# FPLC chromatography system with fraction collector

## Who it is for
- University and biotech laboratories that purify proteins and order from our catalogue.
- One operator sets up, runs and cleans it, often on a crowded bench.

## What it must do
- Blend two buffers and deliver up to 100 ml/min at 10 MPa, with a steady flow.
- Choose among six buffers, six samples and six columns without re-plumbing. Reverse the flow through a column.
- Measure absorbance from 190 to 700 nm, conductivity and pH.
- Collect into 200 tubes of 12 mm, 100 of 18 mm or 40 of 30 mm, or into four microplates. The outlet must meet every well within 2 mm.
- Carry 5 kg of bottles on the collector.
- Lose no liquid between tubes at full flow.

## Where it stands
- Bench space 1,200 mm wide and 800 mm deep, under a shelf at 700 mm. Spare racks may stand elsewhere.
- No more than 100 kg in all. One person must reach the rear and side connections without lifting it.
- Salty buffers get spilled; the liquid path is cleaned with acid and lye.
- 230 V mains, at most 400 W.

## What it connects to
- 1/16 inch capillary with 10-32 UNF fittings; 1/8 inch inlet tube with 1/4-28 UNF fittings.
- ANSI/SLAS 1 microplates, 127.76 x 85.48 mm.
- IEC C13 mains leads; a computer by USB.

## Volume, cost and making
- 400 systems a year.
- Parts and assembly below €12,000.
- We are a small-batch instrument builder. We have no form tool for coned capillary ports, and we don't stock PEEK for our own parts.

---

## What the numbers ask

Pressure sets the loads on the wet side: 10 MPa acts on every piece from the pumps to the column. The collector's worst case is 5 kg of bottles on one side of a rack. The bench sets the layout, and salt, acid and lye set the wetted materials.

## A stack that turns

Pump, UV monitor, pH monitor and a spare box are each 260 mm wide. Side by side they take 1,040 mm, and with 400 mm of collector they overrun the bench. Stacked, they stand on a 455 x 440 mm base and reach 617 mm at the door's top pin.

The rear must then be reachable on about 67 kg. Sliding it needs two people and a clear bench, so the base stands on a ball-bearing ring rated for 200 kg. It turns from -180° to +45°, and a pin in a groove ends the turn. Opening the valve door shifts about 15 kg by some 335 mm, which moves the centre of gravity 75 mm (15 x 335 / 67). The rubber pads stand on a radius of 169 mm, so the stack stays up. Yet someone who leans on the door's free end, 600 mm out, tips it with 15 kg (67 x 94 / 431), so the pads must stand farther out. The ring's balls run on a radius of only 163 mm, so the ring must then hold the stack's far side down as well; how far and how firmly is to be worked out.

Cost decides the cases. Moulded housings in three heights need three large tools for a few hundred shells each. Extruded sides with laser-cut fronts, backs, floors and lids need only dies. One floor pattern serves all three powered modules, and one drive board serves pump, UV monitor and collector. Of the cases, only the front bezels are moulded.

## Steady flow at 10 MPa

A syringe pump is smooth but must stop to refill. Each of the two pumps therefore has two 8 mm pistons with a 6 mm stroke: 0.30 ml each, 0.60 ml a turn, so 100 ml/min takes 166 rpm. Plain eccentrics would make the flow rise and fall. These cams deliver for 200° and fill in 160°; in the overlap one piston slows as the other speeds up, and the sum stays even.

A piston takes 50.3 mm² x 10 MPa = 503 N. At 1.91 mm a radian that is 0.96 N m, about 1.1 with seal friction. A size 23 stepper of 1.9 N m drives the cams 3 : 1 by belt. With a third of its torque left at speed, it gives 1.9 N m at the cams. In the overlap both pistons load the shaft, so each 6001 bearing carries about 500 N, and the rear one the belt's pull as well; the rating is some 5 kN.

The cams are case-hardened 16MnCr5. The heads are milled titanium, which bears salt and lye. Under pressure on the 14 mm seal, a head pulls 1,540 N on its two M4 screws.

At low speed a motor has its full torque, 5.7 N m at the cams. Into a blocked line that could make 5.7 / 0.00191 / 50.3 = 59 MPa, and the fittings bear 25. The pressure sensor should stop the pump first; if it doesn't, a relief valve in each head's front opens at 15 MPa and drips into the spill tray.

## Valves that seal and still turn

A selector made of eight solenoid valves needs eight high-pressure seats. One rotary face does the same, so there are seven rotary valves, all with the same type of body, axle and gear motor.

Disc springs load a 10.5 mm land with 1,150 N. If liquid at 10 MPa reached the whole land, it would push back with 866 N. At a friction of 0.1 to 0.2 and a mean radius of 3.5 mm, turning takes 0.4 to 0.8 N m; the motor gives 1.2.

The stators are PPSU, which bears the cleaning liquids. A rotor of the same plastic could creep until its grooves close, so the rotors are stainless 316, lapped and PTFE-coated. All ports are flat-bottomed, since we can't cut the cone. The buffer valve works on the suction side, so it has 1.6 mm channels instead of 1 mm.

The mixer has no shaft seal to leak: magnets turn a stir bar through a 3 mm titanium floor. Over its 14 mm bore, 10 MPa stresses that floor with about 1.24 x 10 x (7/3)² = 68 MPa.

## Any wavelength from one grating

Fixed lamps and filters give only a few lines. A xenon lamp and a turning concave grating give the whole range. A 50 mm lever against a screw-driven slider makes wavelength proportional to travel: 16.5 mm covers 189 to 726 nm, in steps of 0.33 nm. A spring keeps the lever on the slider. The optical housing is milled from one block, so that slit, pivot and fibre keep their places.

The UV and conductivity cells sit after the column, where pressure is low, and a 0.2 MPa restrictor behind them keeps gas dissolved. The pH cell follows the restrictor.

## Two turning axes under the rack

A gantry over a 285 mm rack needs two long guides and moving leads above open liquid. Here the rack stands on a turntable at the end of a 150 mm arm, and the nozzle stays still. The arm swings 88°, so the nozzle reaches from the table's centre to 208 mm out; the farthest tube lies at 150 mm. Both motors stay in the casing, below the spills.

With 5 kg in a row 113 mm off centre, plus rack, table and arm, the pivot sees about 18 N m. Its two 6004 bearings stand 27 mm apart and take about 670 N each. Each motor gives 0.65 N m through 5 : 1. With the bottles on the outer side, the arm has about 0.45 kg m², so it gains 1.44 rad/s each second. It speeds up over half of its longest swing, 0.77 rad, and brakes over the rest: 2 x √(2 x 0.77 / 1.44) = 2.1 s.

Meanwhile a 10 mm glass cylinder with a 59 mm stroke takes in the flow: 4.6 ml, or 2.8 s at full flow. Its motor moves 25 mm/s, which is 1.96 ml/s against the 1.67 that arrive.

Casing, support arm and delivery arm are sand-cast aluminium. Die-casting tools don't pay at 400 a year, and milling them from solid wastes most of the block. The racks are moulded polypropylene, a colour for each layout.

## Leads and tubes

One mains lead feeds the base, and jumper cords run from it to the three powered modules. The collector has its own inlet. A bus runs from valve to valve, so one cable serves the door's eight drives; only the pH electrode has a lead of its own. The collector's link and capillary lie in loops behind the stack, long enough for the half turn.

## Assembly and service

Pump drives and optics are built first. Each powered module's floor then slides into its case with supply, boards and mechanism on it; the pump heads follow from outside. The modules are stacked on the base, the finished door is set on its lower pin, and the rear panel follows and takes the upper one. A pump's switch valve hangs on one screw and a pin, so it comes away with its tubes when a head is changed.

## Check against the brief

Three needs are missed: opened to the right, the door overruns the bench space; the stack doesn't stand firm when someone leans on the open door; and some parts that leaks reach don't bear salt, acid or lye. The model below doesn't have the wider stance, the ring to hold it and the new materials, and can't be released without them.

**Flow and pressure:** met by calculation; motor torque at speed is to be tested. **Steadiness:** to be tested. **Blending:** both pumps feed one 2 ml mixer; how evenly it blends at full flow is to be tested. **Choices:** met, with eight buffers on one pump, eight samples, and seven columns beside a bypass; one valve reverses the column. **Absorbance:** the scan covers 189 to 726 nm; whether enough light passes the fibres at 190 nm is to be tested. **Conductivity and pH:** both cells have their inputs on a monitor board; whether the glass electrode bears the back pressure of the long capillary to the nozzle at full flow is to be tested. This capillary is some 3 m long and has a 1 mm bore, which takes 0.2 MPa, or 0.3 if the flow turns turbulent. A bore of 0.75 mm would take at least 0.6, and many such electrodes bear only 0.5. The price is 1 ml more to mix in.

**Fractions:** met, with 240, 120 or 45 tubes, or four plates. **Aim within 2 mm:** to be tested; a plate can shift 0.55 mm either way, and the pins at the two ends of the delivery arm's post allow 0.26 mm each, before belts and mouldings. **Payload:** met at the pivot, with 670 N on bearings of 5 kN static rating and 28 MPa in the tube (18 N m over 645 mm³), whose steel yields at over 200; whether the polypropylene bowl sags under a standing load is to be tested. **No loss between tubes:** met by calculation for the swing, 2.8 s against 2.1 s; with the table turning at the same time under an uneven load, it is to be tested.

**Space:** met with the door shut: about 1,040 mm wide and 740 mm deep while the stack turns, and 617 mm high. Opened to the right, the door takes the width to about 1,320 mm, which misses the target; on a full bench the stack must first be turned, so that the door opens to the front. There it overhangs the bench by about 220 mm (740 + 280 - 800); the buyer must say whether that will do. **Mass:** met, about 86 kg. **Access:** met for the stack by the swivel; the collector's rear inlet lies behind the rack, which must be lifted off first; whether one person then reaches it over the low casing is to be tested. **Power:** to be measured; the pump's supply stops at 108 W and the other loads add roughly 110 W. **Spills and cleaning:** the materials suit them as far as the nozzle, but some parts that leaks reach must change before release. The rinse housings, which catch what passes the plunger seals, are acetal and must become PPSU; the push rods, whose noses stand in the same liquid, are 303 stainless, which salt pits, and must become 316; the pump blocks and valve bodies, which drain what passes the rinse seals and the rotors, are aluminium and need a material or coat that bears lye. The rotors' coat is to be tested for wear; the waste funnel and its stalk are PPSU, like the stators, since strong acid attacks acetal. **Connections:** met, with 10-32 and 1/4-28 flat-bottom ports, C14 inlets for the mains leads, fences on the blue rack for plates of 127.76 x 85.48 mm, and USB on the interface board. **Volume:** the processes suit 400 a year. **Cost:** not costed; parts and assembly have to be priced against the €12,000 before release; extruded cases, shared boards and sand castings serve it.

Two weak spots remain. There is no emergency stop beyond the mains switches. The collector's sits in its front wall, some 150 mm below the turning rack; at the rear, one would have to reach past the rack. A risk assessment must settle whether a stop button clear of the rack is needed; the model has none yet. The valve faces begin to lift at about 13 MPa, so there is little room for a higher rating. A blocked line could also leak there before the relief valves open at 15 MPa; their setting must come down to between 10 and 13.

design.py (build123d, millimetres) builds the pieces and their assembly, and ends with product, the parts list, where each made piece names the folder of its shop programs. Its other words: bodies: what moves as one, the first standing still; joins: how the copies of a body hold; joints: a tree, each at 0 in the pose drawn; stops: copies that meet at the end of a range; couples: gears, screws, belts and cables; followers: pushed along until they touch; springs: their two ends; cables: drawn only; order: each copy with the way it comes from, and how far; show: about six seconds of the product at work; beside: lies by the product; yearly: how many are made in a year; spec: the ratings, loads, sizes and flows of such a product; drives: what moves each axis; tools: tool points with their payload. Part 1 of 6:

FILE: design.py
"""Bench chromatography system: a stack of four modules with a valve door, a two-axis fraction collector, and four racks."""
import math
from collections import defaultdict
from contextlib import contextmanager
from functools import cache

from build123d import *


# ---- Shop sizes
DRAFT, SHUT_OFF, CAST_DRAFT, CAST_WALL = 1, 5, 1.5, 5
SLOPE = math.tan(math.radians(DRAFT))
CLEAR = {2.5: 2.9, 3: 3.4, 4: 4.5, 5: 5.5, 6: 6.6}  # clearance holes
CLINCH = {3: 4.2, 4: 7.1}  # holes for self-clinching standoffs
PORT_D, PORT_PITCH, PORT_DEEP, PORT_DRILL, PORT_SEAT = 4.83, 0.794, 6, 4.05, 7.2  # flat-bottom 10-32 UNF port for 1/16 inch capillary
WIDE_D, WIDE_PITCH, WIDE_DRILL, WIDE_SEAT = 6.35, 0.907, 5.5, 7.4  # flat-bottom 1/4-28 UNF port for 1/8 inch inlet tube
PORT, WIDE_PORT = (PORT_D, PORT_DRILL, PORT_SEAT), (WIDE_D, WIDE_DRILL, WIDE_SEAT)
SEAT, JOURNAL = {16: 15.99, 28: 27.98, 42: 41.98}, {8: 8.005, 12: 12.01, 20: 20.01}  # press fits of bearing rings
SLIP, DOWEL_HOLE = {8: 7.97, 12: 11.97, 20: 19.97}, {3: 2.98, 4: 3.98, 5: 4.98, 8: 7.98}  # shafts under pulleys and glued rings; holes for pressed pins
PILOT = 2.3  # for 2.9 tapping screws
LEAD_IN, DOWEL_SLIP = 0.5, 4.02  # chamfer at the mouth of a seat; hole that slips over a 4 mm pin

# ---- Base and swivel foot
FOOT_D, FOOT_H, SWIVEL_AT = 424, 12, (228, 220)
SWIVEL = (-180, 45)  # at -90 the valve side faces the user, and at -180 the rear
FOOT_Z, GRIP_D, GRIP_R = (1, 11), 50, 169  # the disc stands on eight rubber pads, right under its bearing
RING_D, RING_Z, RING_SCREW_R, RING_SCREW_ANGLE = (300, 325, 350), 4, (156, 169), 22.5  # the turntable ring's bore, race and outside
DRAG_D, DRAG_R, DRAG_Z = 25, 193, 9  # three felt pads brake the stack with about 4 N m, so that it stays where it is turned
SWIVEL_STOP_R, SWIVEL_STOP_Z = 113, 7
BASE_W, BASE_D, BASE_H, BASE_Z = 455, 440, 47, 15
BASE_CORNER = (372, 95)  # where the cut corner leaves the front and meets the side
BASE_TOP = BASE_Z + BASE_H
TRAY = [(278, 24), (360, 24), (430, 104), (430, 350), (278, 350)]
TRAY_DEEP = 14
BASE_BOSSES = [(85, 24), (24, 380), (350, 415), (418, 112)]  # the last hangs under the tray
BASE_RIBS_X, BASE_RIB_Y, POST_RIB_X = (115, 228), 220, 276
SWITCH_AT, SWITCH_CUT = (40, 27), (28.5, 22)
SWITCH_WALL, SWITCH_BAY = 3.5, 44  # the casting is thinner behind a switch, so that its barbs open
INLET_CUT, INLET_SCREWS, BASE_INLET_X = (27.5, 32), 40, 170  # IEC C14 with a fuse drawer
OUTLETS_X, OUTLET_PITCH, OUTLETS_CUT, OUTLETS_SCREWS = 64, 26, (79, 32), 90  # three switched IEC 60320 F outlets, for the pump and both monitors
BASE_EARTH, SMALL_BUSH_D, PANEL_FOOT_SCREWS = (205, 400, 28), 9.5, [(305, 425), (395, 425)]
SWITCH_RIM, INLET_FLANGE, OUTLETS_FLANGE = (31, 25), (50, 36), (100, 36)
STUD_FLANGE, STUD_FLANGE_H, STUD_HOLE = 5.5, 0.8, 6  # the flange of an ISO 13918 weld stud M4, and the hole that goes over it

# ---- Modules
MODULE_W, MODULE_D, BEZEL_D, SHEET = 260, 370, 21, 2
PUMP_H, UV_H, LOW_H, MODULE_GAP = 145, 195, 95, 5
PUMP_Z = BASE_TOP + 3
UV_Z = PUMP_Z + PUMP_H + MODULE_GAP
PH_Z = UV_Z + UV_H + MODULE_GAP
BOX_Z = PH_Z + LOW_H + MODULE_GAP
TOP_Z = BOX_Z + LOW_H
SIDE_Y = BEZEL_D + SHEET
SIDE_L = MODULE_D - SHEET - SIDE_Y
SIDE_WALL, RAIL_W, RAIL_H, SLOT_EDGE, SLOT_H, SLOT_IN = 3, 10, 12, 2.5, 2.6, 5  # coated, a slot leaves 0.3 of play
SIDE_PORT = (6.4, 8.4)  # screw ports, from the outer face and the edge
GROOVE_DOWN, UV_GROOVE, SEAM_DOWN = 18, 78, 9
FLOOR_TOP = SLOT_EDGE + SHEET
CREASE = {PUMP_H: 28, UV_H: 34, LOW_H: 18}
BEZEL_WALL, BEZEL_BOW, CHIN_STEP, BOSS_D, BOSS_Y = 2.5, 1.5, 2, 6, 12
WINDOW, WINDOW_FRAME, DISPLAY_X, DISPLAY_DOWN, DISPLAY_HOLES = (90, 25), (98, 33), 71, 31, (115, 37)
DIAL_D, DIAL_H, DIAL_X, DIAL_DOWN, ENCODER_HOLES = 51, 20, 213, 43, 48
KEY_D, KEY_X = 43, 7
PUMP_SLOT = (25, 238, 15, 26)
FEET = [(x, y) for x in (24, MODULE_W - 24) for y in (40, 350)]
SUPPLY_AT, SUPPLY_HOLES, EARTH_AT = (64, 245), (77, 105), (-9, 85)
BOARD_AT, BOARD, BOARD_HOLES, BOARD_T, STANDOFF = (64, 88), (90, 110), (80, 100), 1.6, 8
SMALL_BOARD, SMALL_HOLES = (46, 42), 36
PLUGS = {"power": (-26, 48), "bus": (-39, 33), "link in": (-39, 19), "link out": (-39, 7), "panel": (-39, -33), "cell": (39.5, 32), "electrode": (39.5, -32), "lamp": (20, 49)}
MOTOR_PLUGS, VALVE_PLUGS, SENSOR_PLUGS = [(39.5, y) for y in (25, -1, -27)], [(12, 49), (23, 49)], [(x, -49) for x in (-22, -8, 6, 20)]
PHOTODIODES, NODE_PLUGS, NODE_MOTOR_PLUG = [(14, 20), (14, -28)], [(-8, -16.5), (8, -16.5)], (6, 16)
NODE_HOME_PLUG, HOST_BUS_PLUG, PLUG_PITCH = (-18.5, -11), (0, 16), 2
FIBRE_END = 7
DRIVERS = [(14, y - 5) for _, y in MOTOR_PLUGS]  # the stepper drivers on a drive board
# The pumps' two drivers lose up to 3 W each. Through their vias, a gap pad and this bar into the floor they stay under 100 C in air of 45 C
HEAT_BAR, HEAT_SCREWS, HEAT_BAR_AT = (20, 46, 4), 32, (BOARD_AT[0] + DRIVERS[0][0], BOARD_AT[1] + (DRIVERS[0][1] + DRIVERS[1][1]) / 2)
BACK_INLET, BACK_EARTH, LID_EARTH = (54, 40), (72, 76), (120, 340)  # a mains plug draws out 9 clear of the rear post
BACK_SOCKETS, SOCKET_D, PLUG_L, BACK_VENTS_X = [(92, 48), (112, 48), (132, 48), (112, 72)], 12, 30, 191
SOCKETS = {PUMP_H: ["Signal"] * 3, UV_H: ["Signal"] * 2 + ["Light guide"] * 2, LOW_H: ["Signal"] * 3 + ["Electrode"]}

# ---- Pump: two drives, each with two pistons half a turn apart
DRIVE_Y, HEAD_PITCH, PISTON_Z, CAM_X = (95, 273), 66, 82, 170
HEADS_Y = [y + s * HEAD_PITCH / 2 for y in DRIVE_Y for s in (-1, 1)]
HEAD, RINSE_D, RINSE_T, HEAD_SCREW, CHECK_X = 40, 56, 6, 13, 24
SENSOR_AT, SENSOR_D, SENSOR_INLETS = (184, 92), 44, (108, 144, 36, 72)
PILOT_D, PILOT_H, CHECK_THREAD, CHECK_SEAT, PURGE_H = 18, 1.5, 8, 10.5, 18
THROW, PLUNGER_D, ROD_D, ROD_L = 3, 8, 16, 33.5  # 0.30 ml a stroke
# A piston delivers for 200 degrees and fills in 160. In the 20 degrees of overlap one slows down as the other speeds up, so that flow and torque are even.
OVERLAP, CAM_R, CAM_W, CAM_BORE, CAM_HUB, CAM_HUB_Z, CAM_SCREW_Z = 20, 20, 7, 12.04, 28, -16, -11
ROLLER_D, ROLLER_PIN, FORK_W, FORK_Z = 12, 5, 7.6, (-8, 6.5)  # the fork reaches past the cam's flanks, which keep the rod from turning
ROLLER_X, SPACER_L = CAM_R + ROLLER_D / 2, 9.5
NOSE_D, NOSE_END, PLUNGER_IN = 10, 64, 9.5  # the step from the rod's nose to the plunger pumps 0.17 ml of rinse liquid a stroke
BUSH_OD, BUSH_X, BUSH_L, SPRING_BORE, WEEP_X = 18, 32, 25, 19, 76
KEYWAY_Z, KEYWAY_L, KEYWAY_FLOOR = 73, 16, 3.5  # for a DIN 6885 key 4 x 4
BLOCK_BACK, BLOCK_HALF, BLOCK_H, POCKET = 42, 54, 66, (62, 84)
BLOCK_FRONT = MODULE_W - SIDE_WALL - CAM_X
BLOCK_SCREWS = [(-36, 24), (-36, -24), (60, 24), (60, -24)]
BRACKET_T, BRACKET_FOOT, BRACKET_BOLTS = 4, 22, (-40, 60)
PUMP_TEETH, PUMP_BELT = (20, 60), 330
SWITCH_VALVE_X, SWITCH_VALVE_Z, SWITCH_VALVE_HALF, SWITCH_VALVE_SCREWS = 65, PISTON_Z - 10, 13, (-0.5, 6.5)
CARRIER_W, CARRIER_T, CARRIER_WEB, CARRIER_SCREW, CARRIER_PIN = 20, 2.5, -8, -18.5, -28  # heights from the switch valve's ports

# ---- Belts: HTD 3M, 9 wide
BELT_PITCH, BELT_W, BELT_LAND, BELT_BACK = 3, 9, 0.38, 0.8
PULLEY_FACE, PULLEY_FLANGE, PULLEY_HUB = 10.3, 1.2, 7
PULLEY_MID = PULLEY_HUB + PULLEY_FLANGE + PULLEY_FACE / 2

# ---- Monochromator: a sine bar that scans 189 to 726 nm, 3.07 steps a nanometre
# Its grating is recorded for arms of 112.7 and 157.2 at 24.8 degrees. The graded line spacing adds -0.00218 (sin a + sin b) a millimetre
# to the focus of the radius, which keeps the spectrum within 2.3 mm of the fibre's end from 190 to 700 nm: 1.9 nm of blur.
GRATING_R = 131
OPTIC_AT, OPTIC, OPTIC_WALL, BEAM_Z = (185, 200), (120, 200, 64), 8, 35
GRATING_AT, LEVER_L, LEVER_R, LEVER_RISE, SCAN, SCREW_LEAD = (-30, 50.7), 50, 5, 5.8, 16.5, 2
FILTER_X, FIBRE_X, SCAN_X, SLIT_Y, FILTER_SWING = 12, 36, 28, -62, 27
FILTER_STOP, SCAN_STOP = (-8, BEAM_Z - 10.5), (20, 14)  # x and z of the pins in the end walls
OPTIC_BOLTS, LID_BOLTS, FIBRE_SPOT = (90, 150), (112, 140), (9, 2.2)
SPRING_R, SPRING_Y, SPRING_Z, SCAN_HOME, SCAN_LEAD_HOLE = 26, 87, 23, (40, 37.5), (5, 13)

# ---- Cells and boxes on the stack's sides
COVER_Y, COVER_L, COVER_W, COVER_H, SHELF_Z = 140, 225, 103, 48, 237
SHELF_SCREWS, UV_CELL_AT, COND_CELL_AT = (50, 175), (66, 120), (26, 110)
HOLDER_SCREWS, COVER_PINS, ELECTRODES = [(5.5, 14), (-5.5, -14)], [(11.4, 7.9), (96.6, 217.1)], (-5, 5)
CELL_BORE, THERMISTOR_Z = 1.4, 11  # a cell constant of 50 a centimetre
COVER_STEP = (72, 84, 9)  # where the top starts to fall, where it ends, and by how much
CASE_WALL, PLATE_T = 2.5, 3
INTERFACE, INTERFACE_AT = (172, 160, 37.5), (192, 414)
HOST_BOARD_AT = (-36, -53)
SIDE_BOX, SIDE_BOX_AT, SIDE_BOX_NOTCH = (150, 82, 32.5), (256, 461), 24
SIDE_BOX_TABS, TAB_W, TAB_H, TAB_SCREW_Z = (-60, 60), 12, 21, 15
SAMPLE_BOX, SAMPLE_AT = (150, 112, 57.5), (183, 162)
SAMPLE_PANEL, SAMPLE_LAMP, RECESS = (-68, 68, 6, 50), (-60, 14), 0.6

# ---- Rear frame and door
POST, POSTS, PANEL_Y, PANEL_W, PANEL_FLANGE = 30, [(15, 420), (262, 420)], 435, 428, 50
POST_H, PANEL_SCREWS_Z = TOP_Z - BASE_TOP - 2, (60, 295, 530)
SLOT, SLOT_PITCH, SLOT_X = (5, 22), (10, 27), 295
PANEL_WINDOW = (POST + 2, 215, 76, 560)  # reaches the modules' plugs and fuses
DOOR = [(263, 32), (263, 3), (364, 3), (430, 92), (430, 410)]  # outer face, seen from above
DOOR_T, DOOR_R, DOOR_Z, DOOR_FOOT_Z, DOOR_SWING = 1.5, 2, 100, 72, 100
HINGE_AT, DOOR_STOP_R, DOOR_STOP_ANGLE = (412, 398), 28, 275
NOTCH_X, NOTCH_W, NOTCH_DEEP = 286, 24, 48
VALVE_Z, COLUMN_Y, OUTLET_Y, FACET_VALVE_X, TUBE_HOLE_DOWN = (335, 500), 165, 338, -9, 53
INNER_VALVE_AT, MIXER_AT, REAR_VALVE_AT = (255, 505), (380, 310, 165), (312, 345)
RAIL_Z, RAIL, RAIL_Y = (268, 425), (22, 5), (98, 406)
PH_CELL_Y, PH_REACH, PH_DROP, PH_CELL, PH_PORT_Z, PH_SCREWS = 350, 63, 37, (30, 34), 17, 21
DOOR_PLUG_AT, DOOR_PLUG_D = (125, 397), 16

# ---- Rotary valves
VALVE_D, VALVE_BODY_L, STATOR_L, VALVE_SCREW_R, CHANNEL_R, ROTOR_D = 36, 26.5, 14, 13.5, 3.5, 20.2
LAND_D, PORT_Z, THRUST_Z, AXLE_FLANGE_Z, SCREW_SEAT = 10.5, 5.5, 6.4, 17, 4  # less its grooves, the land bears 1150 N with 14 to 17 MPa against the liquid's 10
CHANNEL, GROOVE = 1, (1.3, 0.8)  # bore in the stator; width and depth in the rotor
BUFFER_D, BUFFER_L, BUFFER_CHANNEL, BUFFER_GROOVE = 44, 18, 1.6, (1.9, 1.2)  # as wide as the inlet tube's bore: valve and tubes lose 11 kPa at 100 ml/min
TONGUE, WEEP_Z = (-1, 3), 24.5  # the tongue is off centre, so that the rotor fits one way only
HOME_ANGLE, HOME_R, HOME_Z, HOME_LEAD_Z, HOME_LEAD_HOLE = 67.5, 13.2, 18.9, 4, (12, 28)
SELECTOR_PORTS, INJECTION_PORTS, FLOW_PORTS = tuple(range(0, 360, 45)), (0, 90, 135, 225, 270, 315), (0, 90, 135)
INJECT, PUMP_WASH, REVERSE = 45, -90, -135  # positions of the injection valve and of the flow valve
GEAR_SHAFT_D, GEAR_FLATS, GEAR_SHAFT_L, GEAR_FLATS_L = 6, 4, 14, 7.5  # of the gear motors
MIXER_BORE, MIXER_FLOOR, MIXER_H, MIXER_CAP_H, MAGNET_TOP, FILTER_H = 14, 3, 18, 12, 26, 24  # 2 ml; 100 bar stress the floor with 70 MPa
MIXER_HUB_D, MIXER_ROTOR_D, MIXER_ROOM_D = 14, 19, 21
VALVE_BOX, VALVE_BOX_UP = (56, 115, 62.5), 22.5
COVER_RECESS, COVER_SCREWS = (-14, 14, 41, 53), [(-8, 47), (8, 47)]
STRAP_Y, STRAP_W, STRAP_T, STRAP_R, STRAP_STUD, STRAP_FOOT = 12, 12, 1, 1.5, 38, 43
STRAP_IN = VALVE_BOX[0] / 2 + 0.3
VALVE_PLATE_T, VALVE_EARS, VALVE_STANDOFF, LONG_SPACER = 4, (-42, 87), 20, 50
VALVE_PILLAR_Y, VALVE_BOARD_Y, MOTOR_SCREW_X = 24, 53, 9.5
STRAP_H = VALVE_STANDOFF - DOOR_T + VALVE_PLATE_T + VALVE_BOX[2] + STRAP_T

# ---- Fraction collector, about the support arm's pivot
PIVOT_AT, ARM_L, ARM_ANGLE, NOZZLE_ANGLE = (-151, 200), 150, 226, 138
CASING_X, CASING_Y, CASING_Z, DECK_Z, LIP_T, LIP_OVER, BULGE_R = (-320, 0), (-228, 324), 12, 90, 8, 10, 62
PAD, PAD_H = (-160, -30, 120, 265), 7
LIP_R, EAR_D, EAR_OUT, TRIM_R = 26, 18, 32, 32  # the casting is bolted down by an ear at each corner, which is milled off last
CASING_BOSSES = [(x, y) for x in (-290, -30) for y in (-198, 240)]
TABLE_BELT_ANGLE, SWING_BELT_ANGLE, DRIVE_TEETH, ARM_TEETH, COLLECTOR_BELT = 193, 167, (16, 80), 30, 420
MOTOR_Z, MOTOR_BOSSES = 50, [(x, y) for x in (-175, -90) for y in (-66, 66)]
SWING_BELT_Z, TABLE_BELT_Z, ARM_BELT_Z, BOSS_Z = 40.65, 27.5, 125.35, (54, 93)
COLLECTOR_SUPPLY_AT, COLLECTOR_BOARD_AT, CASING_INLET_X = (-110, 200), (-235, 150), -110
CASING_SWITCH_X, CASING_EARTH, ACCESS_D = -170, (-80, 288), 5.5
ARM_Z, ARM_PLATE_T, ARM_R, ARM_H, DRUM_TOP = 100, 10, 40, 38, 187
ARM_BOSSES, FLANGE_SCREW_R = [(x, y) for x in (45, 100) for y in (-28, 28)], 21
IDLER_X, IDLER_D, DRAIN_Z = 72, 16, 40
IDLER_TRAVEL = (10, 24)  # from the arm's middle line
TABLE_D, TABLE_Z, TABLE_SPIGOT = 230, 207, 212
KEY_R, KEY_ANGLES = TABLE_SPIGOT / 2 + 3, (270, 45, 135)  # three pins centre and turn the bowl, one way round only
STALK_D, STALK_TOP, FUNNEL_D, FUNNEL_TOP = 20, 262, 32, 298
REACH, REACH_ANGLE, COLUMN, COLUMN_Z, COLUMN_PORT = 244, -50, (50, 44), (112, 458), 16
COLUMN_PIN, PIN_DEEP = 16.5, 6
DELIVERY_Z, DELIVERY_H, DELIVERY_W, DELIVERY_L, HUB = 402, 62, 50, 196, 62
NOSE_LIP, NOSE_BLEND = 3, 4
NOSE_UP, NOSE_DOWN, ACCU_Z, ARM_WINDOW, ARM_WINDOW_X, WINDOW_R, WINDOW_RIM = 5, 15, 31, (27, 24), 172, 9, 2.5
ACCU_BORE, ACCU_L, ACCU_STROKE = 10, 58, (-36, 23)  # 4.6 ml
GLASS_D, GLASS_END, NECK_D, ACCU_WALL = 13, 10.2, 18, 5
YOKE_Z, YOKE_T, YOKE_GUIDE, ACCU_EARS = -110, 6, (0, -13.5), 29
BOSS_DIA, BOSS_H, GUIDE_X, GUIDE_D, GUIDE_L, LOWER = 35, 15, 10, 4, 124, 45
BAR_Y, BAR_L, BAR_Z, BAR_W, BAR_T = -80, 180, (28, 232), 26, 12

# ---- Racks
RACK, RACK_H, RACK_SKIRT, RACK_T, RACK_CORNER, RACK_BOW = 285, 72, 16, 3, 56, 7
BOWL_WALL, BOWL_FOOT = 2.5, 4
KEY_SLOT, KEY_CHEEK, KEY_L, KEY_TAPER = 4.6, 1.9, 5, 4  # radial slots in the bowl's foot, in which the pins slide as the bowl shrinks or swells
LUG_W, LUG_TAPER, LUG_PLAY, LUG_TURNS = 2.4, 8, 0.2, (0, 180, 270)  # three lugs centre the rack in notches of the bowl's rim, one way round only
BOWL_ROWS = {"low": (14, RACK - 15, 76), "high": (40, RACK - 10, 64)}  # height inside, size and corner of the sections that a tube support lies in
SUPPORT_T, SUPPORT_SEAT, BOWL_RIB_Y = 2, {12: 7, 18: 10, 30: 14}, -129  # seats that centre the tubes' ends
SPARE_RACKS = {"Violet": (-636, 152), "Red": (-926, 285), "Yellow": (-652, 505)}
MICROPLATE = (127.76, 85.48)  # ANSI/SLAS 1 footprint
FIELD = (MICROPLATE[0] + 2.4, MICROPLATE[1] + 2.4)  # from the blue rack's middle to its fences
FENCE_W, FENCE_H, RIDGE_WALL = 7, 5, 2.3
STOP_LEGS, STOP_T, STOP_H, STOP_PEAK = (30, 22), 4, 9, (14, 15)  # a corner stop's legs, the short one's thickness and their height; its height at the corner, and how far that slope reaches

RIGHT, LEFT, BACK, FRONT, UP, DOWN = (1, 0, 0), (-1, 0, 0), (0, 1, 0), (0, -1, 0), (0, 0, 1), (0, 0, -1)
CUT = Mode.SUBTRACT


# ======== Features

def at(x=0, y=0, z=0, way=UP, turn=0):
    """A place whose own z points along way; on an upright face its own y points up."""
    across = Vector(UP).cross(Vector(way)) if abs(tuple(way)[2]) < 0.5 else Vector(RIGHT)
    return Plane((x, y, z), across, way).location * Rot(0, 0, turn)


def polar(r, angle, centre=(0, 0)):
    return centre[0] + r * math.cos(math.radians(angle)), centre[1] + r * math.sin(math.radians(angle))


def corners(size, centre=(0, 0)):
    return [(centre[0] + i * size[0] / 2, centre[1] + j * size[1] / 2) for i in (-1, 1) for j in (-1, 1)]


def earth_at(supply):
    return supply[0] + EARTH_AT[0], supply[1] + EARTH_AT[1]


def grid(pitch_x, pitch_y, columns, rows):
    return [((i - (columns - 1) / 2) * pitch_x, (j - (rows - 1) / 2) * pitch_y) for i in range(columns) for j in range(rows)]


def block(x0, x1, y0, y1, z0, z1, mode=Mode.ADD):
    with Locations(((x0 + x1) / 2, (y0 + y1) / 2, (z0 + z1) / 2)):
        Box(abs(x1 - x0), abs(y1 - y0), abs(z1 - z0), mode=mode)


def boss(d, z0, z1, points=((0, 0),), draft=0, mode=Mode.ADD):
    """Round bosses, d across at z0, that narrow toward z1 by the draft."""
    with Locations(*[at(x, y, (z0 + z1) / 2, UP if z1 > z0 else DOWN) for x, y in points]):
        if draft:
            Cone(d / 2, d / 2 - abs(z1 - z0) * math.tan(math.radians(draft)), abs(z1 - z0), mode=mode)
        else:
            Cylinder(d / 2, abs(z1 - z0), mode=mode)


def holes(d, z0, z1, points=((0, 0),), draft=0):
    boss(d, z0, z1, points, draft, CUT)


def cross_holes(d, depth, *mouths):
    """Holes sunk from places whose z points out of the piece."""
    with Locations(*mouths):
        Cylinder(d / 2, depth, align=(Align.CENTER, Align.CENTER, Align.MAX), mode=CUT)


def lead_in(d, *mouths):
    with Locations(*mouths):
        Cone(d / 2, d / 2 + LEAD_IN, LEAD_IN, align=(Align.CENTER, Align.CENTER, Align.MAX), mode=CUT)


def radial(r, angle, z):
    """A place on a cylinder about z, looking outward."""
    return at(*polar(r, angle), z, (*polar(1, angle), 0))


def pad(sketch, z0, z1, draft=0, on=Plane.XY, mode=Mode.ADD):
    """A sketch drawn at z0 and extruded to z1, narrowing by the draft."""
    plane = on.offset(z0)
    faces = [f if f.normal_at().dot(plane.z_dir) * (z1 - z0) > 0 else -f for f in (plane * sketch).faces()]
    extrude(faces, amount=abs(z1 - z0), taper=draft, mode=mode)


def outline(points, r=0):
    clockwise = sum(a[0] * b[1] - a[1] * b[0] for a, b in zip(points, [*points[1:], points[0]])) < 0
    with BuildSketch(mode=Mode.PRIVATE) as sketch:
        Polygon(*(points[::-1] if clockwise else points), align=None)
        if r:
            fillet(sketch.vertices(), r)
    return sketch.sketch


def rounded(x0, x1, y0, y1, r=0):
    return outline([(x0, y0), (x1, y0), (x1, y1), (x0, y1)], r)


def slots(length, width, points, angle=0):
    with BuildSketch(mode=Mode.PRIVATE) as sketch:
        with Locations(*points):
            SlotOverall(length, width, rotation=angle)
    return sketch.sketch


def arc_slot(r, start, sweep, width, centre=(0, 0)):
    with BuildSketch(mode=Mode.PRIVATE) as sketch:
        with BuildLine(mode=Mode.PRIVATE) as path:
            CenterArc(centre, r, start, sweep)
        SlotArc(path.wire(), width)
    return sketch.sketch


def inset(points, by, closed=True):
    """The corners of a counter-clockwise outline, moved inward."""
    runs = [(Vector(b) - Vector(a)).normalized() for a, b in zip(points, points[1:] + points[:1])]
    normals = [Vector(-run.Y, run.X) for run in runs]
    pairs = [(normals[k - 1], normals[k]) for k in range(len(points))]
    if not closed:
        pairs[0], pairs[-1] = (normals[0], normals[0]), (normals[-2], normals[-2])
    return [tuple(Vector(p) + (a + b) * (by / (1 + a.dot(b))))[:2] for p, (a, b) in zip(points, pairs)]


def folded(points, t, r):
    """The section of a bent sheet: points along its outer face, turning left, with inside radius r."""
    inner = inset(points, t, closed=False)
    with BuildSketch(mode=Mode.PRIVATE) as sketch:
        with BuildLine():
            FilletPolyline(*points, radius=r + t)
            FilletPolyline(*inner, radius=r)
            Line(points[0], inner[0])
            Line(points[-1], inner[-1])
        make_face()
    return sketch.sketch


def turned(*points, mode=Mode.ADD):
    """A half section of (diameter, z) corners, revolved about z."""
    revolve((Plane.XZ * outline([(d / 2, z) for d, z in points])).faces(), Axis.Z, mode=mode)


def ports(*mouths, size=PORT):
    """The fitting's ferrule grips the capillary and seals on the flat floor."""
    d, core, seat = size
    with BuildPart(mode=Mode.PRIVATE) as hole:
        turned((0, 0), (0, -seat), (core, -seat), (core, -PORT_DEEP), (d, -PORT_DEEP), (d, 0))
    with Locations(*mouths):
        add(hole.part, mode=CUT)


def notch(wall, points, r=0, deep=5):
    """A gap in a moulding's rim, drawn on its wall. It is the shape of the core's plug, whose outer face leans so that the mould shuts on it."""
    with BuildPart(mode=Mode.PRIVATE) as plug:
        pad(outline(points, r), -deep, 5, on=Plane(wall))
        split(bisect_by=Plane(wall * Pos(0, max(high for _, high in points)) * Rot(-SHUT_OFF, 0, 0)), keep=Keep.BOTTOM)
    return plug.part


def hexagon(across, z0, z1, mode=Mode.ADD):
    pad(outline([polar(across / math.sqrt(3), a) for a in range(0, 360, 60)]), z0, z1, mode=mode)


def pitch_r(teeth):
    return teeth * BELT_PITCH / 2 / math.pi


def centre_distance(teeth, length):
    small, large = map(pitch_r, teeth)
    straight = length - math.pi * (small + large)
    return round((straight + math.sqrt(straight ** 2 - 8 * (large - small) ** 2)) / 4, 1)


PUMP_CENTRES = centre_distance(PUMP_TEETH, PUMP_BELT)
DRIVE_CENTRES = centre_distance(DRIVE_TEETH, COLLECTOR_BELT)
NOZZLE_AT = polar(ARM_L, NOZZLE_ANGLE)
COLUMN_AT = polar(-REACH, REACH_ANGLE, NOZZLE_AT)
DOOR_STOP_AT = polar(DOOR_STOP_R, DOOR_STOP_ANGLE, HINGE_AT)
SWIVEL_STOP_AT = polar(SWIVEL_STOP_R, 180, SWIVEL_AT)
INNER_RING_SCREWS, OUTER_RING_SCREWS = ([polar(r, RING_SCREW_ANGLE + a) for a in range(0, 360, 90)] for r in RING_SCREW_R)
GRIPS, DRAGS = [polar(GRIP_R, a) for a in range(0, 360, 45)], [polar(DRAG_R, a) for a in range(90, 450, 120)]
LEVER_ANGLE = math.degrees(math.asin(LEVER_RISE / LEVER_L))
SPRING_AT = polar(SPRING_R, LEVER_ANGLE, GRATING_AT)
FIBRE_AT = (FIBRE_X, OPTIC_WALL - OPTIC[1] / 2)
BEAM_ANGLE = math.degrees(math.atan2(FIBRE_X - GRATING_AT[0], GRATING_AT[1] - FIBRE_AT[1]))  # between slit and fibre, seen from the grating
FIBRE_SOCKET = at(*polar(OPTIC_WALL / math.cos(math.radians(BEAM_ANGLE)), BEAM_ANGLE - 90, FIBRE_AT), BEAM_Z, (*polar(1, BEAM_ANGLE - 90), 0))
FACET_RUN = Vector(DOOR[3]) - Vector(DOOR[2])
FACET_WAY = tuple(Vector(FACET_RUN.Y, -FACET_RUN.X).normalized())
FACET_MID = tuple(Vector(DOOR[2]) + FACET_RUN / 2)[:2]
DOOR_X = DOOR[-1][0]
VALVE_SCREWS = [polar(VALVE_SCREW_R, 22.5 + a) for a in range(0, 360, 90)]
# Places on the door's outer face
OUTER_VALVES = {"injection": at(*FACET_MID, VALVE_Z[1], FACET_WAY) * Pos(FACET_VALVE_X, 0), "sample": at(*FACET_MID, VALVE_Z[0], FACET_WAY) * Pos(FACET_VALVE_X, 0),
                "column top": at(DOOR_X, COLUMN_Y, VALVE_Z[1], RIGHT), "column bottom": at(DOOR_X, COLUMN_Y, VALVE_Z[0], RIGHT), "outlet": at(DOOR_X, OUTLET_Y, VALVE_Z[0], RIGHT)}
INNER_VALVE = at(DOOR_X, *INNER_VALVE_AT, RIGHT)
MIXER_MOUNTS = [at(DOOR_X, MIXER_AT[1] + y, MIXER_AT[2] + 18, RIGHT) for y in VALVE_EARS]
SAMPLE_PLACE = at(DOOR_X, *SAMPLE_AT, RIGHT)
SAMPLE_SCREWS = [(-60, 40), (60, -40)]
SHORT_RAIL_L, LONG_RAIL_L = round(FACET_RUN.length) - 10, RAIL_Y[1] - RAIL_Y[0]
RAILS = [(at(*FACET_MID, RAIL_Z[1], FACET_WAY), SHORT_RAIL_L), *[(at(DOOR_X, sum(RAIL_Y) / 2, z, RIGHT), LONG_RAIL_L) for z in RAIL_Z]]
RAIL_SCREW_IN = 12
TUBE_HOLES = {name: OUTER_VALVES[name] * Pos(0, -TUBE_HOLE_DOWN) for name in ("injection", "column top", "sample")} | {"column bottom": OUTER_VALVES["column bottom"] * Pos(-11, -46)}
REAR_VALVE = at(REAR_VALVE_AT[0], PANEL_Y + SHEET, REAR_VALVE_AT[1], BACK)
REAR_TUBE_HOLE = REAR_VALVE * Pos(0, -TUBE_HOLE_DOWN)


# ======== Base

def base_outline(by=0, r=4):
    return outline(inset([(0, 0), (BASE_CORNER[0], 0), (BASE_W, BASE_CORNER[1]), (BASE_W, BASE_D), (0, BASE_D)], by), r)


def make_swivel_foot():
    """Carries the turntable ring in a channel; the stop pin runs in a groove inside it."""
    low, top = FOOT_Z
    with BuildPart() as foot:
        boss(FOOT_D, low, top)
        turned((RING_D[0] - 3, RING_Z), (RING_D[2] + 0.6, RING_Z), (RING_D[2] + 0.6, top), (RING_D[0] - 3, top), mode=CUT)
        pad(arc_slot(SWIVEL_STOP_R, 180 + SWIVEL[0], SWIVEL[1] - SWIVEL[0], 8.2), SWIVEL_STOP_Z - 1, top, mode=CUT)
        holes(DRAG_D + 0.5, DRAG_Z, top, DRAGS)
        with Locations(*[at(x, y, low, DOWN) for x, y in OUTER_RING_SCREWS]):
            CounterSinkHole(CLEAR[4] / 2, 4.5, RING_Z - low, 90)
    return foot.part


def make_base_plate():
    with BuildPart() as plate:
        pad(base_outline(3), 0, BASE_Z - FOOT_H)
        holes(CLEAR[5], 0, 3, BASE_BOSSES)
        holes(8.5, 0, 3, [SWIVEL_STOP_AT])
        holes(CLEAR[4], 0, 3, [(SWIVEL_AT[0] + x, SWIVEL_AT[1] + y) for x, y in INNER_RING_SCREWS])
    return plate.part


@cache
def base_room(stock):
    under = BASE_H - CAST_WALL
    with BuildPart() as room:
        pad(base_outline(CAST_WALL, 5), -stock, under, CAST_DRAFT)
        pad(rounded(SWITCH_AT[0] - SWITCH_BAY / 2, SWITCH_AT[0] + SWITCH_BAY / 2, SWITCH_WALL, 15, 3), -stock, under, CAST_DRAFT)
        pad(outline(inset(TRAY, -CAST_WALL), 17), BASE_H, under - TRAY_DEEP, 10, mode=CUT)
        for x in BASE_RIBS_X:
            pad(rounded(x - 3.2, x + 3.2, -5, BASE_D + 5), BASE_H, -stock, CAST_DRAFT, mode=CUT)
        pad(rounded(-5, BASE_RIBS_X[1], BASE_RIB_Y - 3.2, BASE_RIB_Y + 3.2), BASE_H, -stock, CAST_DRAFT, mode=CUT)
        pad(rounded(POST_RIB_X - 3.2, POST_RIB_X + 3.2, TRAY[-1][1] - 12, BASE_D + 5), BASE_H, BASE_H - 24, CAST_DRAFT, mode=CUT)  # under the post that carries the door
        pad(outline([(35, -stock - 1), (60, -stock - 1), (55, 18), (40, 18)]), -BASE_RIB_Y - 5, 5 - BASE_RIB_Y, on=Plane.XZ)  # gaps in the ribs for the mains leads
        pad(outline([(385, -stock - 1), (415, -stock - 1), (410, 24), (390, 24)]), BASE_RIBS_X[0] - 5, BASE_RIBS_X[0] + 5, on=Plane.YZ)
        holes(16, BASE_H, -stock, BASE_BOSSES, CAST_DRAFT)
        holes(18, BASE_H, -stock, [SWIVEL_STOP_AT], CAST_DRAFT)
        holes(18, BASE_H, BASE_H - 14, [HINGE_AT, DOOR_STOP_AT], CAST_DRAFT)
        holes(12, BASE_H, BASE_EARTH[2], [BASE_EARTH[:2]], CAST_DRAFT)
    return room.part


@cache
def base_casting(stock):
    """A deck with a spill tray, on walls and ribs; stock is left under the rim."""
    with BuildPart() as base:
        pad(base_outline(0, 6), -stock, BASE_H, CAST_DRAFT)
        fillet(base.edges().group_by(Axis.Z)[-1], 2)
        pad(outline(TRAY, 12), BASE_H, BASE_H - TRAY_DEEP, 10, mode=CUT)
        add(base_room(stock), mode=CUT)
    return base.part


LEAN = math.tan(math.radians(CAST_DRAFT))
BASE_SWITCH, BASE_INLET = at(SWITCH_AT[0], LEAN * (SWITCH_AT[1] + 2), SWITCH_AT[1], FRONT), at(BASE_INLET_X, BASE_D - LEAN * (22 + 2), 22, BACK)
BASE_OUTLETS = Pos(OUTLETS_X - BASE_INLET_X, 0) * BASE_INLET
UPWARD, DOWNWARD = Rot(-CAST_DRAFT, 0, 0), Rot(CAST_DRAFT, 0, 0)  # lays a part on a wall with draft


def wall_window(place, cut):
    pad(rounded(-cut[0] / 2, cut[0] / 2, -cut[1] / 2, cut[1] / 2, 0.5), 1, -7, on=Plane(place), mode=CUT)


def inlet_screws(place, pitch=INLET_SCREWS):
    return [place * Pos(x, y) for x, y in grid(pitch, 0, 2, 1)]


def make_base():
    with BuildPart() as base:
        add(base_casting(2))
        block(-5, BASE_W + 5, -5, BASE_D + 5, -3, 0, CUT)
        holes(5, 0, 14, BASE_BOSSES)
        holes(DOWEL_HOLE[8], 0, 12, [SWIVEL_STOP_AT])
        holes(DOWEL_HOLE[8], BASE_H - 14, BASE_H, [HINGE_AT, DOOR_STOP_AT])
        holes(CLEAR[6], BASE_H - CAST_WALL, BASE_H, POSTS)
        holes(5, BASE_H - CAST_WALL, BASE_H, PANEL_FOOT_SCREWS)
        cross_holes(4, 11, at(*BASE_EARTH, DOWN))
        wall_window(BASE_SWITCH, SWITCH_CUT)
        wall_window(BASE_INLET, INLET_CUT)
        wall_window(BASE_OUTLETS, OUTLETS_CUT)
        cross_holes(3, 6, *inlet_screws(BASE_INLET * UPWARD), *inlet_screws(BASE_OUTLETS * UPWARD, OUTLETS_SCREWS))
    return base.part


# ======== Module cases

def side_section(height):
    """An extruded wall with slots for floor and lid, two screw ports, and T-grooves for M3 square nuts."""
    grooves = [height - GROOVE_DOWN] + [UV_GROOVE] * (height == UV_H)
    with BuildSketch(mode=Mode.PRIVATE) as section:
        add(rounded(-SIDE_WALL, 0, 0, height))
        add([rounded(-RAIL_W, 0, y, y + RAIL_H) for y in (0, height - RAIL_H)])
        add([rounded(-8, 0, y - 5.5, y + 6.5) for y in grooves])
        add([rounded(-RAIL_W, -SLOT_IN, y, y + SLOT_H) for y in (FLOOR_TOP - SLOT_H, height - FLOOR_TOP)], mode=CUT)
        add(rounded(-0.6, 0, height - SEAM_DOWN - 0.6, height - SEAM_DOWN + 0.6), mode=CUT)
        add([rounded(-1.8, 0, y - 1.7, y + 1.7) for y in grooves], mode=CUT)
        add([rounded(-5.6, -1.8, y - 2.9, y + 2.9) for y in grooves], mode=CUT)
        with Locations((-SIDE_PORT[0], SIDE_PORT[1]), (-SIDE_PORT[0], height - SIDE_PORT[1])):
            Circle(1.4, mode=CUT)
    return section.sketch


def module_side(height):
    with BuildPart() as side:
        pad(side_section(height), 0, SIDE_L)
    return side.part


def make_low_side():
    return module_side(LOW_H)


def make_tall_side():
    return module_side(UV_H)


def make_pump_dry_side():
    return module_side(PUMP_H)


def make_pump_wet_side():
    """Its own z runs from the rear to the front."""
    def mouth(y, z):
        return at(0, z, SIDE_Y + SIDE_L - y, RIGHT)
    with BuildPart() as side:
        pad(side_section(PUMP_H), 0, SIDE_L)
        cross_holes(SPRING_BORE + 0.5, SIDE_WALL, *[mouth(y, PISTON_Z) for y in HEADS_Y])
        cross_holes(12.5, SIDE_WALL, mouth(*SENSOR_AT))
        cross_holes(CLEAR[4], SIDE_WALL, *[mouth(y + s, PISTON_Z + s) for y in HEADS_Y for s in (-HEAD_SCREW, HEAD_SCREW)])
        cross_holes(CLEAR[4], SIDE_WALL, *[mouth(y, SWITCH_VALVE_Z + CARRIER_SCREW) for y in DRIVE_Y])
        cross_holes(DOWEL_HOLE[4], SIDE_WALL, *[mouth(y, SWITCH_VALVE_Z + CARRIER_PIN) for y in DRIVE_Y])
        cross_holes(SMALL_BUSH_D, SIDE_WALL, mouth(SENSOR_AT[0], 40))
    return side.part


def deck_outline():
    return rounded(SLOT_IN + 0.3, MODULE_W - SLOT_IN - 0.3, SIDE_Y + 0.1, SIDE_Y + SIDE_L - 0.1, 1)


def make_module_lid():
    with BuildPart() as lid:
        pad(deck_outline(), 0, SHEET)
    return lid.part


def bracket_bolts():
    return [(CAM_X + x, y + BLOCK_HALF - BRACKET_FOOT + 12) for x in BRACKET_BOLTS for y in DRIVE_Y]


def heat_screws(centre=(0, 0)):
    return [(centre[0], centre[1] + y) for _, y in grid(0, HEAT_SCREWS, 1, 2)]


def make_heat_bar():
    w, l, t = HEAT_BAR
    with BuildPart() as bar:
        block(-w / 2, w / 2, -l / 2, l / 2, 0, t)
        holes(3, 0, t, heat_screws())
    return bar.part


def make_module_floor():
    """One hole pattern serves the pump and both monitors"""
    with BuildPart() as floor:
        pad(deck_outline(), 0, SHEET)
        holes(CLEAR[3], 0, SHEET, corners(SUPPLY_HOLES, SUPPLY_AT) + heat_screws(HEAT_BAR_AT))
        holes(CLINCH[3], 0, SHEET, corners(BOARD_HOLES, BOARD_AT))
        holes(CLEAR[4], 0, SHEET, corners(OPTIC_BOLTS, OPTIC_AT) + bracket_bolts() + [earth_at(SUPPLY_AT)])
        holes(8, 0, SHEET, [(CAM_X + WEEP_X + 1, y) for y in HEADS_Y])  # drains under the pumps' weep holes
    return floor.part


def port_places(height):
    return [(x, z) for x in (SIDE_PORT[0], MODULE_W - SIDE_PORT[0]) for z in (SIDE_PORT[1], height - SIDE_PORT[1])]


def bezel_bosses(height):
    return [(16, 18), (MODULE_W - 15, 18), (160, height - 13)]


def front_plate(height):
    with BuildPart() as plate:
        pad(rounded(0, MODULE_W, 0, height, 1), 0, SHEET)
        holes(CLEAR[4], 0, SHEET, port_places(height))
        holes(CLEAR[3], 0, SHEET, bezel_bosses(height))
        pad(rounded(40, MODULE_W - 30, height - 60, height - 26, 6), 0, SHEET, mode=CUT)
    return plate.part


def back_plate(height):
    (x, z), (w, h) = BACK_INLET, INLET_CUT
    with BuildPart() as plate:
        pad(rounded(0, MODULE_W, 0, height, 1), 0, SHEET)
        holes(CLEAR[4], 0, SHEET, port_places(height) + [BACK_EARTH])
        pad(rounded(x - w / 2, x + w / 2, z - h / 2, z + h / 2, 0.5), 0, SHEET, mode=CUT)
        holes(CLEAR[3], 0, SHEET, [(x + u, z) for u, _ in grid(INLET_SCREWS, 0, 2, 1)])
        holes(SOCKET_D + 0.4, 0, SHEET, BACK_SOCKETS[:len(SOCKETS[height])])
        pad(slots(50, 4, [(BACK_VENTS_X + u, height / 2 + v) for u, v in grid(11, 60, 8, height // 70)], 90), 0, SHEET, mode=CUT)
    return plate.part


def make_low_front():
    return front_plate(LOW_H)


def make_pump_front():
    return front_plate(PUMP_H)


def make_tall_front():
    return front_plate(UV_H)


def make_low_back():
    return back_plate(LOW_H)


def make_pump_back():
    return back_plate(PUMP_H)


def make_tall_back():
    return back_plate(UV_H)


@cache
def bezel_form(height, by=0):
    """The bezel's outside, or a surface by inside it: bowed above the crease, stepped and leaning back below. Its own z points at the user."""
    crease, past = CREASE[height] + by, 4 if by else 0
    with BuildSketch() as side:
        with BuildLine():
            Polyline((crease, -by), (crease - 0.3, -CHIN_STEP - by), (-1, -CHIN_STEP - 2 - by), (-1, -40), (height + 1, -40), (height + 1, -2 - by))
            ThreePointArc((height + 1, -2 - by), ((height + crease) / 2, BEZEL_BOW - 1 - by), (crease, -by))
        make_face()
    with BuildPart() as form:
        pad(rounded(by, MODULE_W - by, by, height - by, max(3 - by, 1.8)), -BEZEL_D - past, 5, DRAFT)
        pad(side.sketch, -1, MODULE_W + 1, on=Plane.YZ, mode=Mode.INTERSECT)
        if by in (0, BEZEL_WALL):
            fillet([e for e in form.edges() if e.bounding_box().min.Z > -5 - by and abs(e.center().Y - crease) > 1], 1.3 if by else 1.5)
    return form.part


def display_holes(height):
    return corners(DISPLAY_HOLES, (DISPLAY_X, height - DISPLAY_DOWN))


def encoder_holes(height):
    return [(DIAL_X + s * ENCODER_HOLES / 2, height - DIAL_DOWN) for s in (-1, 1)]


def window_frame(height):
    """The shallow border round a display, which follows the bow."""
    x, y, (w, h) = DISPLAY_X, height - DISPLAY_DOWN, WINDOW_FRAME
    with BuildPart(mode=Mode.PRIVATE) as frame:
        pad(rounded(x - w / 2, x + w / 2, y - h / 2, y + h / 2, 4), 2, -4, 10)
        add(bezel_form(height, 0.8), mode=CUT)
    return frame.part


def bezel_skin(height, controls=True, slot=False):
    with BuildPart() as skin:
        add(bezel_form(height))
        if controls:
            add(window_frame(height), mode=CUT)
            x, y, (w, h) = DISPLAY_X, height - DISPLAY_DOWN, WINDOW
            pad(rounded(x - w / 2 - 1, x + w / 2 + 1, y - h / 2 - 1, y + h / 2 + 1, 2.5), 2, -5, 10, mode=CUT)
            holes(37, 2, -5, [(DIAL_X, height - DIAL_DOWN)], 3)
        if slot:
            pad(rounded(*PUMP_SLOT, 2), 2, -7.5, 3, mode=CUT)  # air inlet
    return skin.part


def bezel(height, controls=True, slot=False):
    with BuildPart() as room:
        add(bezel_form(height, BEZEL_WALL))
        boss(BOSS_D - 0.4, -BEZEL_D, 4, bezel_bosses(height), -0.6, CUT)
        boss(PILOT + 0.2, -BEZEL_D - 1, -BEZEL_D + 8, bezel_bosses(height), 0.6)
        if controls:
            boss(BOSS_D - 0.6, -BOSS_Y, 4, display_holes(height) + encoder_holes(height), -0.6, CUT)
            boss(PILOT + 0.1, -BOSS_Y - 1, -BOSS_Y + 8.4, display_holes(height) + encoder_holes(height), 0.6)
    with BuildPart() as shell:
        add(bezel_skin(height, controls, slot))
        add(room.part, mode=CUT)
    return shell.part


def make_pump_bezel():
    return bezel(PUMP_H, slot=True)


def make_uv_bezel():
    return bezel(UV_H)


def make_ph_bezel():
    return bezel(LOW_H)


def make_box_bezel():
    return bezel(LOW_H, controls=False)


def make_dial():
    with BuildPart() as dial:
        turned((DIAL_D, 2), (DIAL_D - 1.8, DIAL_H - 1), (DIAL_D - 3.4, DIAL_H), (KEY_D + 1.6, DIAL_H), (KEY_D + 1.2, 12), (24, 12), (24, 10), (29.92, 10), (29.92, 7), (33.6, 7), (33.8, 10), (DIAL_D - 5, 10), (DIAL_D - 4.4, 2))
        fillet([e for e in dial.edges().filter_by(GeomType.CIRCLE) if round(e.center().Z, 1) in (10, 12) and 16 < e.radius < DIAL_D / 2 - 2], 1)
    return dial.part


def make_key():
    """Half of the dial's middle: OK on the left, Esc on the right."""
    with BuildPart() as key:
        turned((0, 4), (KEY_D, 4), (KEY_D - 0.2, 5.8), (KEY_D - 2, 6.4), (0, 6.8))
        block(-KEY_D, 0.25, -KEY_D, KEY_D, 0, 8, CUT)
        boss(7, 4, 1, [(KEY_X, 0)], DRAFT)
        holes(3.92, 1, 4, [(KEY_X, 0)])
    return key.part


def bare_board(size, screws):
    with BuildPart() as board:
        pad(rounded(-size[0] / 2, size[0] / 2, -size[1] / 2, size[1] / 2), 0, BOARD_T)
        holes(3.2, 0, BOARD_T, screws)
    return board.part


def make_drive_board():
    return bare_board(BOARD, corners(BOARD_HOLES))


def make_monitor_board():
    return bare_board(BOARD, corners(BOARD_HOLES))


def make_valve_board():
    return bare_board(SMALL_BOARD, grid(SMALL_HOLES, 0, 2, 1))


def make_interface_board():
    return bare_board(SMALL_BOARD, grid(SMALL_HOLES, 0, 2, 1))

# ======== Pump. A drive's origin lies on its cam shaft, midway between the pistons

def make_pump_block():
    with BuildPart() as pump:
        block(-BLOCK_BACK, BLOCK_FRONT, -BLOCK_HALF, BLOCK_HALF, -BLOCK_H / 2, BLOCK_H / 2)
        pad(rounded(-POCKET[0] / 2, POCKET[0] / 2, -POCKET[1] / 2, POCKET[1] / 2, 6.5), -BLOCK_H / 2, BLOCK_H / 2, mode=CUT)
        ends = [at(0, -BLOCK_HALF, 0, FRONT), at(0, BLOCK_HALF, 0, BACK)]
        cross_holes(SEAT[28], 8, *ends)
        lead_in(SEAT[28], *ends)
        cross_holes(22, 13, *ends)
        for y in (-HEAD_PITCH / 2, HEAD_PITCH / 2):
            mouth = at(BLOCK_FRONT, y, 0, RIGHT)
            cross_holes(ROD_D + 0.5, BLOCK_FRONT - POCKET[0] / 2 + 7, mouth)
            cross_holes(BUSH_OD, BLOCK_FRONT - BUSH_X, mouth)  # H7 seat of the push rod's bush
            cross_holes(SPRING_BORE, BLOCK_FRONT - BUSH_X - BUSH_L - 1, mouth)
            lead_in(SPRING_BORE, mouth)
            holes(3, -BLOCK_H / 2, 0, [(WEEP_X, y)])  # what passes the rinse seal drips out here
            cross_holes(4, 14, *[at(BLOCK_FRONT, y + s, s, RIGHT) for s in (-HEAD_SCREW, HEAD_SCREW)])
        cross_holes(4, 14, at(BLOCK_FRONT, 0, SWITCH_VALVE_Z + CARRIER_SCREW - PISTON_Z, RIGHT))
        cross_holes(4, 8, *[at(x, BLOCK_HALF, z, BACK) for x, z in BLOCK_SCREWS])
    return pump.part


def make_pump_bracket():
    """Carries the motor, closes the rear bearing and stands on the module's floor"""
    floor, back = FLOOR_TOP - PISTON_Z, BLOCK_HALF + BRACKET_T
    with BuildPart() as bracket:
        pad(folded([(BLOCK_HALF - BRACKET_FOOT, floor), (back, floor), (back, BLOCK_H / 2)], BRACKET_T, BRACKET_T), -PUMP_CENTRES - 32, 76, on=Plane.YZ)
        block(-PUMP_CENTRES - 33, -52, 0, back + 1, floor - 1, -36, CUT)
        cross_holes(23, BRACKET_T, at(0, back, 0, BACK))
        cross_holes(CLEAR[4], BRACKET_T, *[at(x, back, z, BACK) for x, z in BLOCK_SCREWS])
        pad(slots(41, 38.3, [(-PUMP_CENTRES, 0)]), -back, -BLOCK_HALF, on=Plane.XZ, mode=CUT)
        pad(slots(7.5, 4.5, corners((47.14, 47.14), (-PUMP_CENTRES, 0))), -back, -BLOCK_HALF, on=Plane.XZ, mode=CUT)  # slots to tighten the belt
        cross_holes(3, BRACKET_T, at(42, back, 0, BACK))
        holes(4, floor, floor + BRACKET_T, [(x, BLOCK_HALF - BRACKET_FOOT + 12) for x in BRACKET_BOLTS])
    return bracket.part


def make_cam_shaft():
    with BuildPart() as shaft:
        turned((0, -BLOCK_HALF), (11, -BLOCK_HALF), (JOURNAL[12], 0.5 - BLOCK_HALF), (JOURNAL[12], BLOCK_HALF), (SLIP[12], BLOCK_HALF + 0.5), (SLIP[12], 83.5), (11, 84), (0, 84))
        for side, z in ((1, -22), (-1, 22), (1, 78)):
            block(-7, 7, side * 5.5, side * 7, z - 4, z + 4, CUT)
        pad(slots(KEYWAY_L, 4, [(0, KEYWAY_Z)], 90), KEYWAY_FLOOR, 7, on=Plane.XZ, mode=CUT)
    return shaft.part


def stroke(angle):
    """How far a piston stands out from mid-stroke, at this angle after it starts to deliver."""
    angle, end, rate = angle % 360, 180 + OVERLAP, 2 * THROW / 180
    if angle > end:
        return THROW * math.cos(math.pi * (angle - end) / (360 - end))
    starting, stopping = min(angle, OVERLAP), max(angle - 180, 0)
    return rate * (angle - starting + (starting ** 2 - stopping ** 2) / 2 / OVERLAP) - THROW


def cam_point(angle):
    """Where the roller touches the cam; along x the piston is halfway through its delivery."""
    centre, before, after = (Vector(polar(ROLLER_X + stroke(a + 90 + OVERLAP / 2), a)) for a in (angle, angle - 0.5, angle + 0.5))
    return centre + (after - before).normalized().rotate(Axis.Z, 90) * ROLLER_D / 2


def make_front_cam():
    with BuildSketch() as lobe:
        with BuildLine():
            Spline(*map(cam_point, range(0, 360, 5)), periodic=True)
        make_face()
    with BuildPart() as cam:
        pad(lobe.sketch, -CAM_W / 2, CAM_W / 2)
        turned((0, CAM_HUB_Z), (CAM_HUB - 1, CAM_HUB_Z), (CAM_HUB, CAM_HUB_Z + 0.5), (CAM_HUB, -CAM_W / 2 - 0.4), (CAM_HUB + 0.8, -CAM_W / 2), (0, -CAM_W / 2))
        holes(CAM_BORE, CAM_HUB_Z, CAM_W / 2)
        lead_in(CAM_BORE, at(z=CAM_W / 2), at(z=CAM_HUB_Z, way=DOWN))
        cross_holes(4, CAM_HUB / 2, at(0, CAM_HUB / 2, CAM_SCREW_Z, BACK))
    return cam.part


def make_rear_cam():
    """Its hub faces the other way on the shaft."""
    with BuildPart() as cam:
        add(mirror(make_front_cam(), Plane.YZ, mode=Mode.PRIVATE))
    return cam.part


def make_shaft_spacer():
    with BuildPart() as spacer:
        turned((12.2, 0), (16, 0), (16, SPACER_L), (12.2, SPACER_L))
    return spacer.part


def make_push_rod():
    """Its own z = 0 is the roller's axis."""
    socket, nose = NOSE_END - PLUNGER_IN, NOSE_D - 0.03
    with BuildPart() as rod:
        turned((0, FORK_Z[0]), (ROD_D - 1, FORK_Z[0]), (ROD_D - 0.05, FORK_Z[0] + 0.5), (ROD_D - 0.05, ROD_L), (nose, ROD_L), (nose, NOSE_END - 0.8), (nose - 0.6, NOSE_END),
               (PLUNGER_D + 0.04, NOSE_END), (PLUNGER_D + 0.04, socket), (0, socket))
        block(-FORK_W / 2, FORK_W / 2, -ROD_D, ROD_D, *FORK_Z, CUT)
        cross_holes(DOWEL_HOLE[ROLLER_PIN], ROD_D, at(ROD_D / 2, 0, 0, RIGHT))
    return rod.part


def coil(outer, wire, length):
    with BuildPart() as spring:
        turned((outer - 2 * wire, 0), (outer, 0), (outer, length), (outer - 2 * wire, length))
    return spring.part


PISTON_SPRING_L = BLOCK_FRONT - 4 - ROLLER_X - ROD_L


def make_piston_spring():
    return coil(14, 1.6, PISTON_SPRING_L)


def make_rinse_housing():
    """One spigot centres it in the block; the other centres the head and backs the plunger seal. Between them lie the rinse chamber and an O-ring."""
    rear, front, top = SPRING_BORE - 0.05, PILOT_D - 0.05, RINSE_T + PILOT_H
    with BuildPart() as housing:
        turned((NOSE_D + 2.4, -6), (rear - 1, -6), (rear, -5.5), (rear, 0), (RINSE_D, 0), (RINSE_D, RINSE_T - 2), (RINSE_D - 4, RINSE_T), (front, RINSE_T), (front, top - 0.3), (front - 0.6, top),
               (PLUNGER_D + 0.1, top), (PLUNGER_D + 0.1, 4), (NOSE_D + 1.5, 4), (NOSE_D + 1.5, -4), (NOSE_D + 2.4, -4))
        holes(CLEAR[4], 0, RINSE_T, [(s, s) for s in (-HEAD_SCREW, HEAD_SCREW)])
        cross_holes(2, RINSE_D / 2 - 4, *[radial(RINSE_D / 2, a, 2.5) for a in (90, 270)])  # rinse liquid in and out
    return housing.part


def make_pump_head():
    with BuildPart() as head:
        pad(rounded(-HEAD / 2, HEAD / 2, -HEAD / 2, HEAD / 2, 4), 0, HEAD)
        holes(PILOT_D, 0, PILOT_H)
        lead_in(PILOT_D, at(way=DOWN))
        holes(14, PILOT_H, PILOT_H + 4)  # seal seat
        lead_in(14, at(z=PILOT_H, way=DOWN))
        holes(PLUNGER_D + 0.5, 0, 29)
        holes(CLEAR[4], 0, HEAD, [(s, s) for s in (-HEAD_SCREW, HEAD_SCREW)])
        holes(8, HEAD - 4, HEAD, [(s, s) for s in (-HEAD_SCREW, HEAD_SCREW)])
        mouths = [at(0, HEAD / 2, CHECK_X, BACK), at(0, -HEAD / 2, CHECK_X, FRONT)]
        cross_holes(8, CHECK_THREAD, *mouths)
        cross_holes(6.8, CHECK_SEAT, *mouths)  # a check valve presses its washer on this flat floor
        cross_holes(2, HEAD / 2, *mouths)
        ports(at(z=HEAD))  # takes the relief valve
        holes(1, 28, HEAD - PORT_SEAT + 0.1)
    return head.part


def make_switch_valve_bracket():
    """A pin keeps it upright and one screw holds it, so that the valve comes away with its tubes and lead when a head is changed"""
    reach, web, under = SWITCH_VALVE_X - SWITCH_VALVE_HALF, CARRIER_WEB, CARRIER_WEB - CARRIER_T
    with BuildPart() as bracket:
        for run in ([(reach / 2, web), (0, web), (0, CARRIER_PIN - 5)], [(reach / 2, under), (reach, under), (reach, SWITCH_VALVE_SCREWS[1] + 4.5)]):
            pad(folded(run, CARRIER_T, CARRIER_T), -CARRIER_W / 2, CARRIER_W / 2, on=Plane.XZ)
        cross_holes(CLEAR[4], CARRIER_T, at(CARRIER_T, 0, CARRIER_SCREW, RIGHT))
        cross_holes(4.3, CARRIER_T, at(CARRIER_T, 0, CARRIER_PIN, RIGHT))
        cross_holes(CLEAR[3], CARRIER_T, *[at(reach, 0, z, RIGHT) for z in SWITCH_VALVE_SCREWS])
    return bracket.part
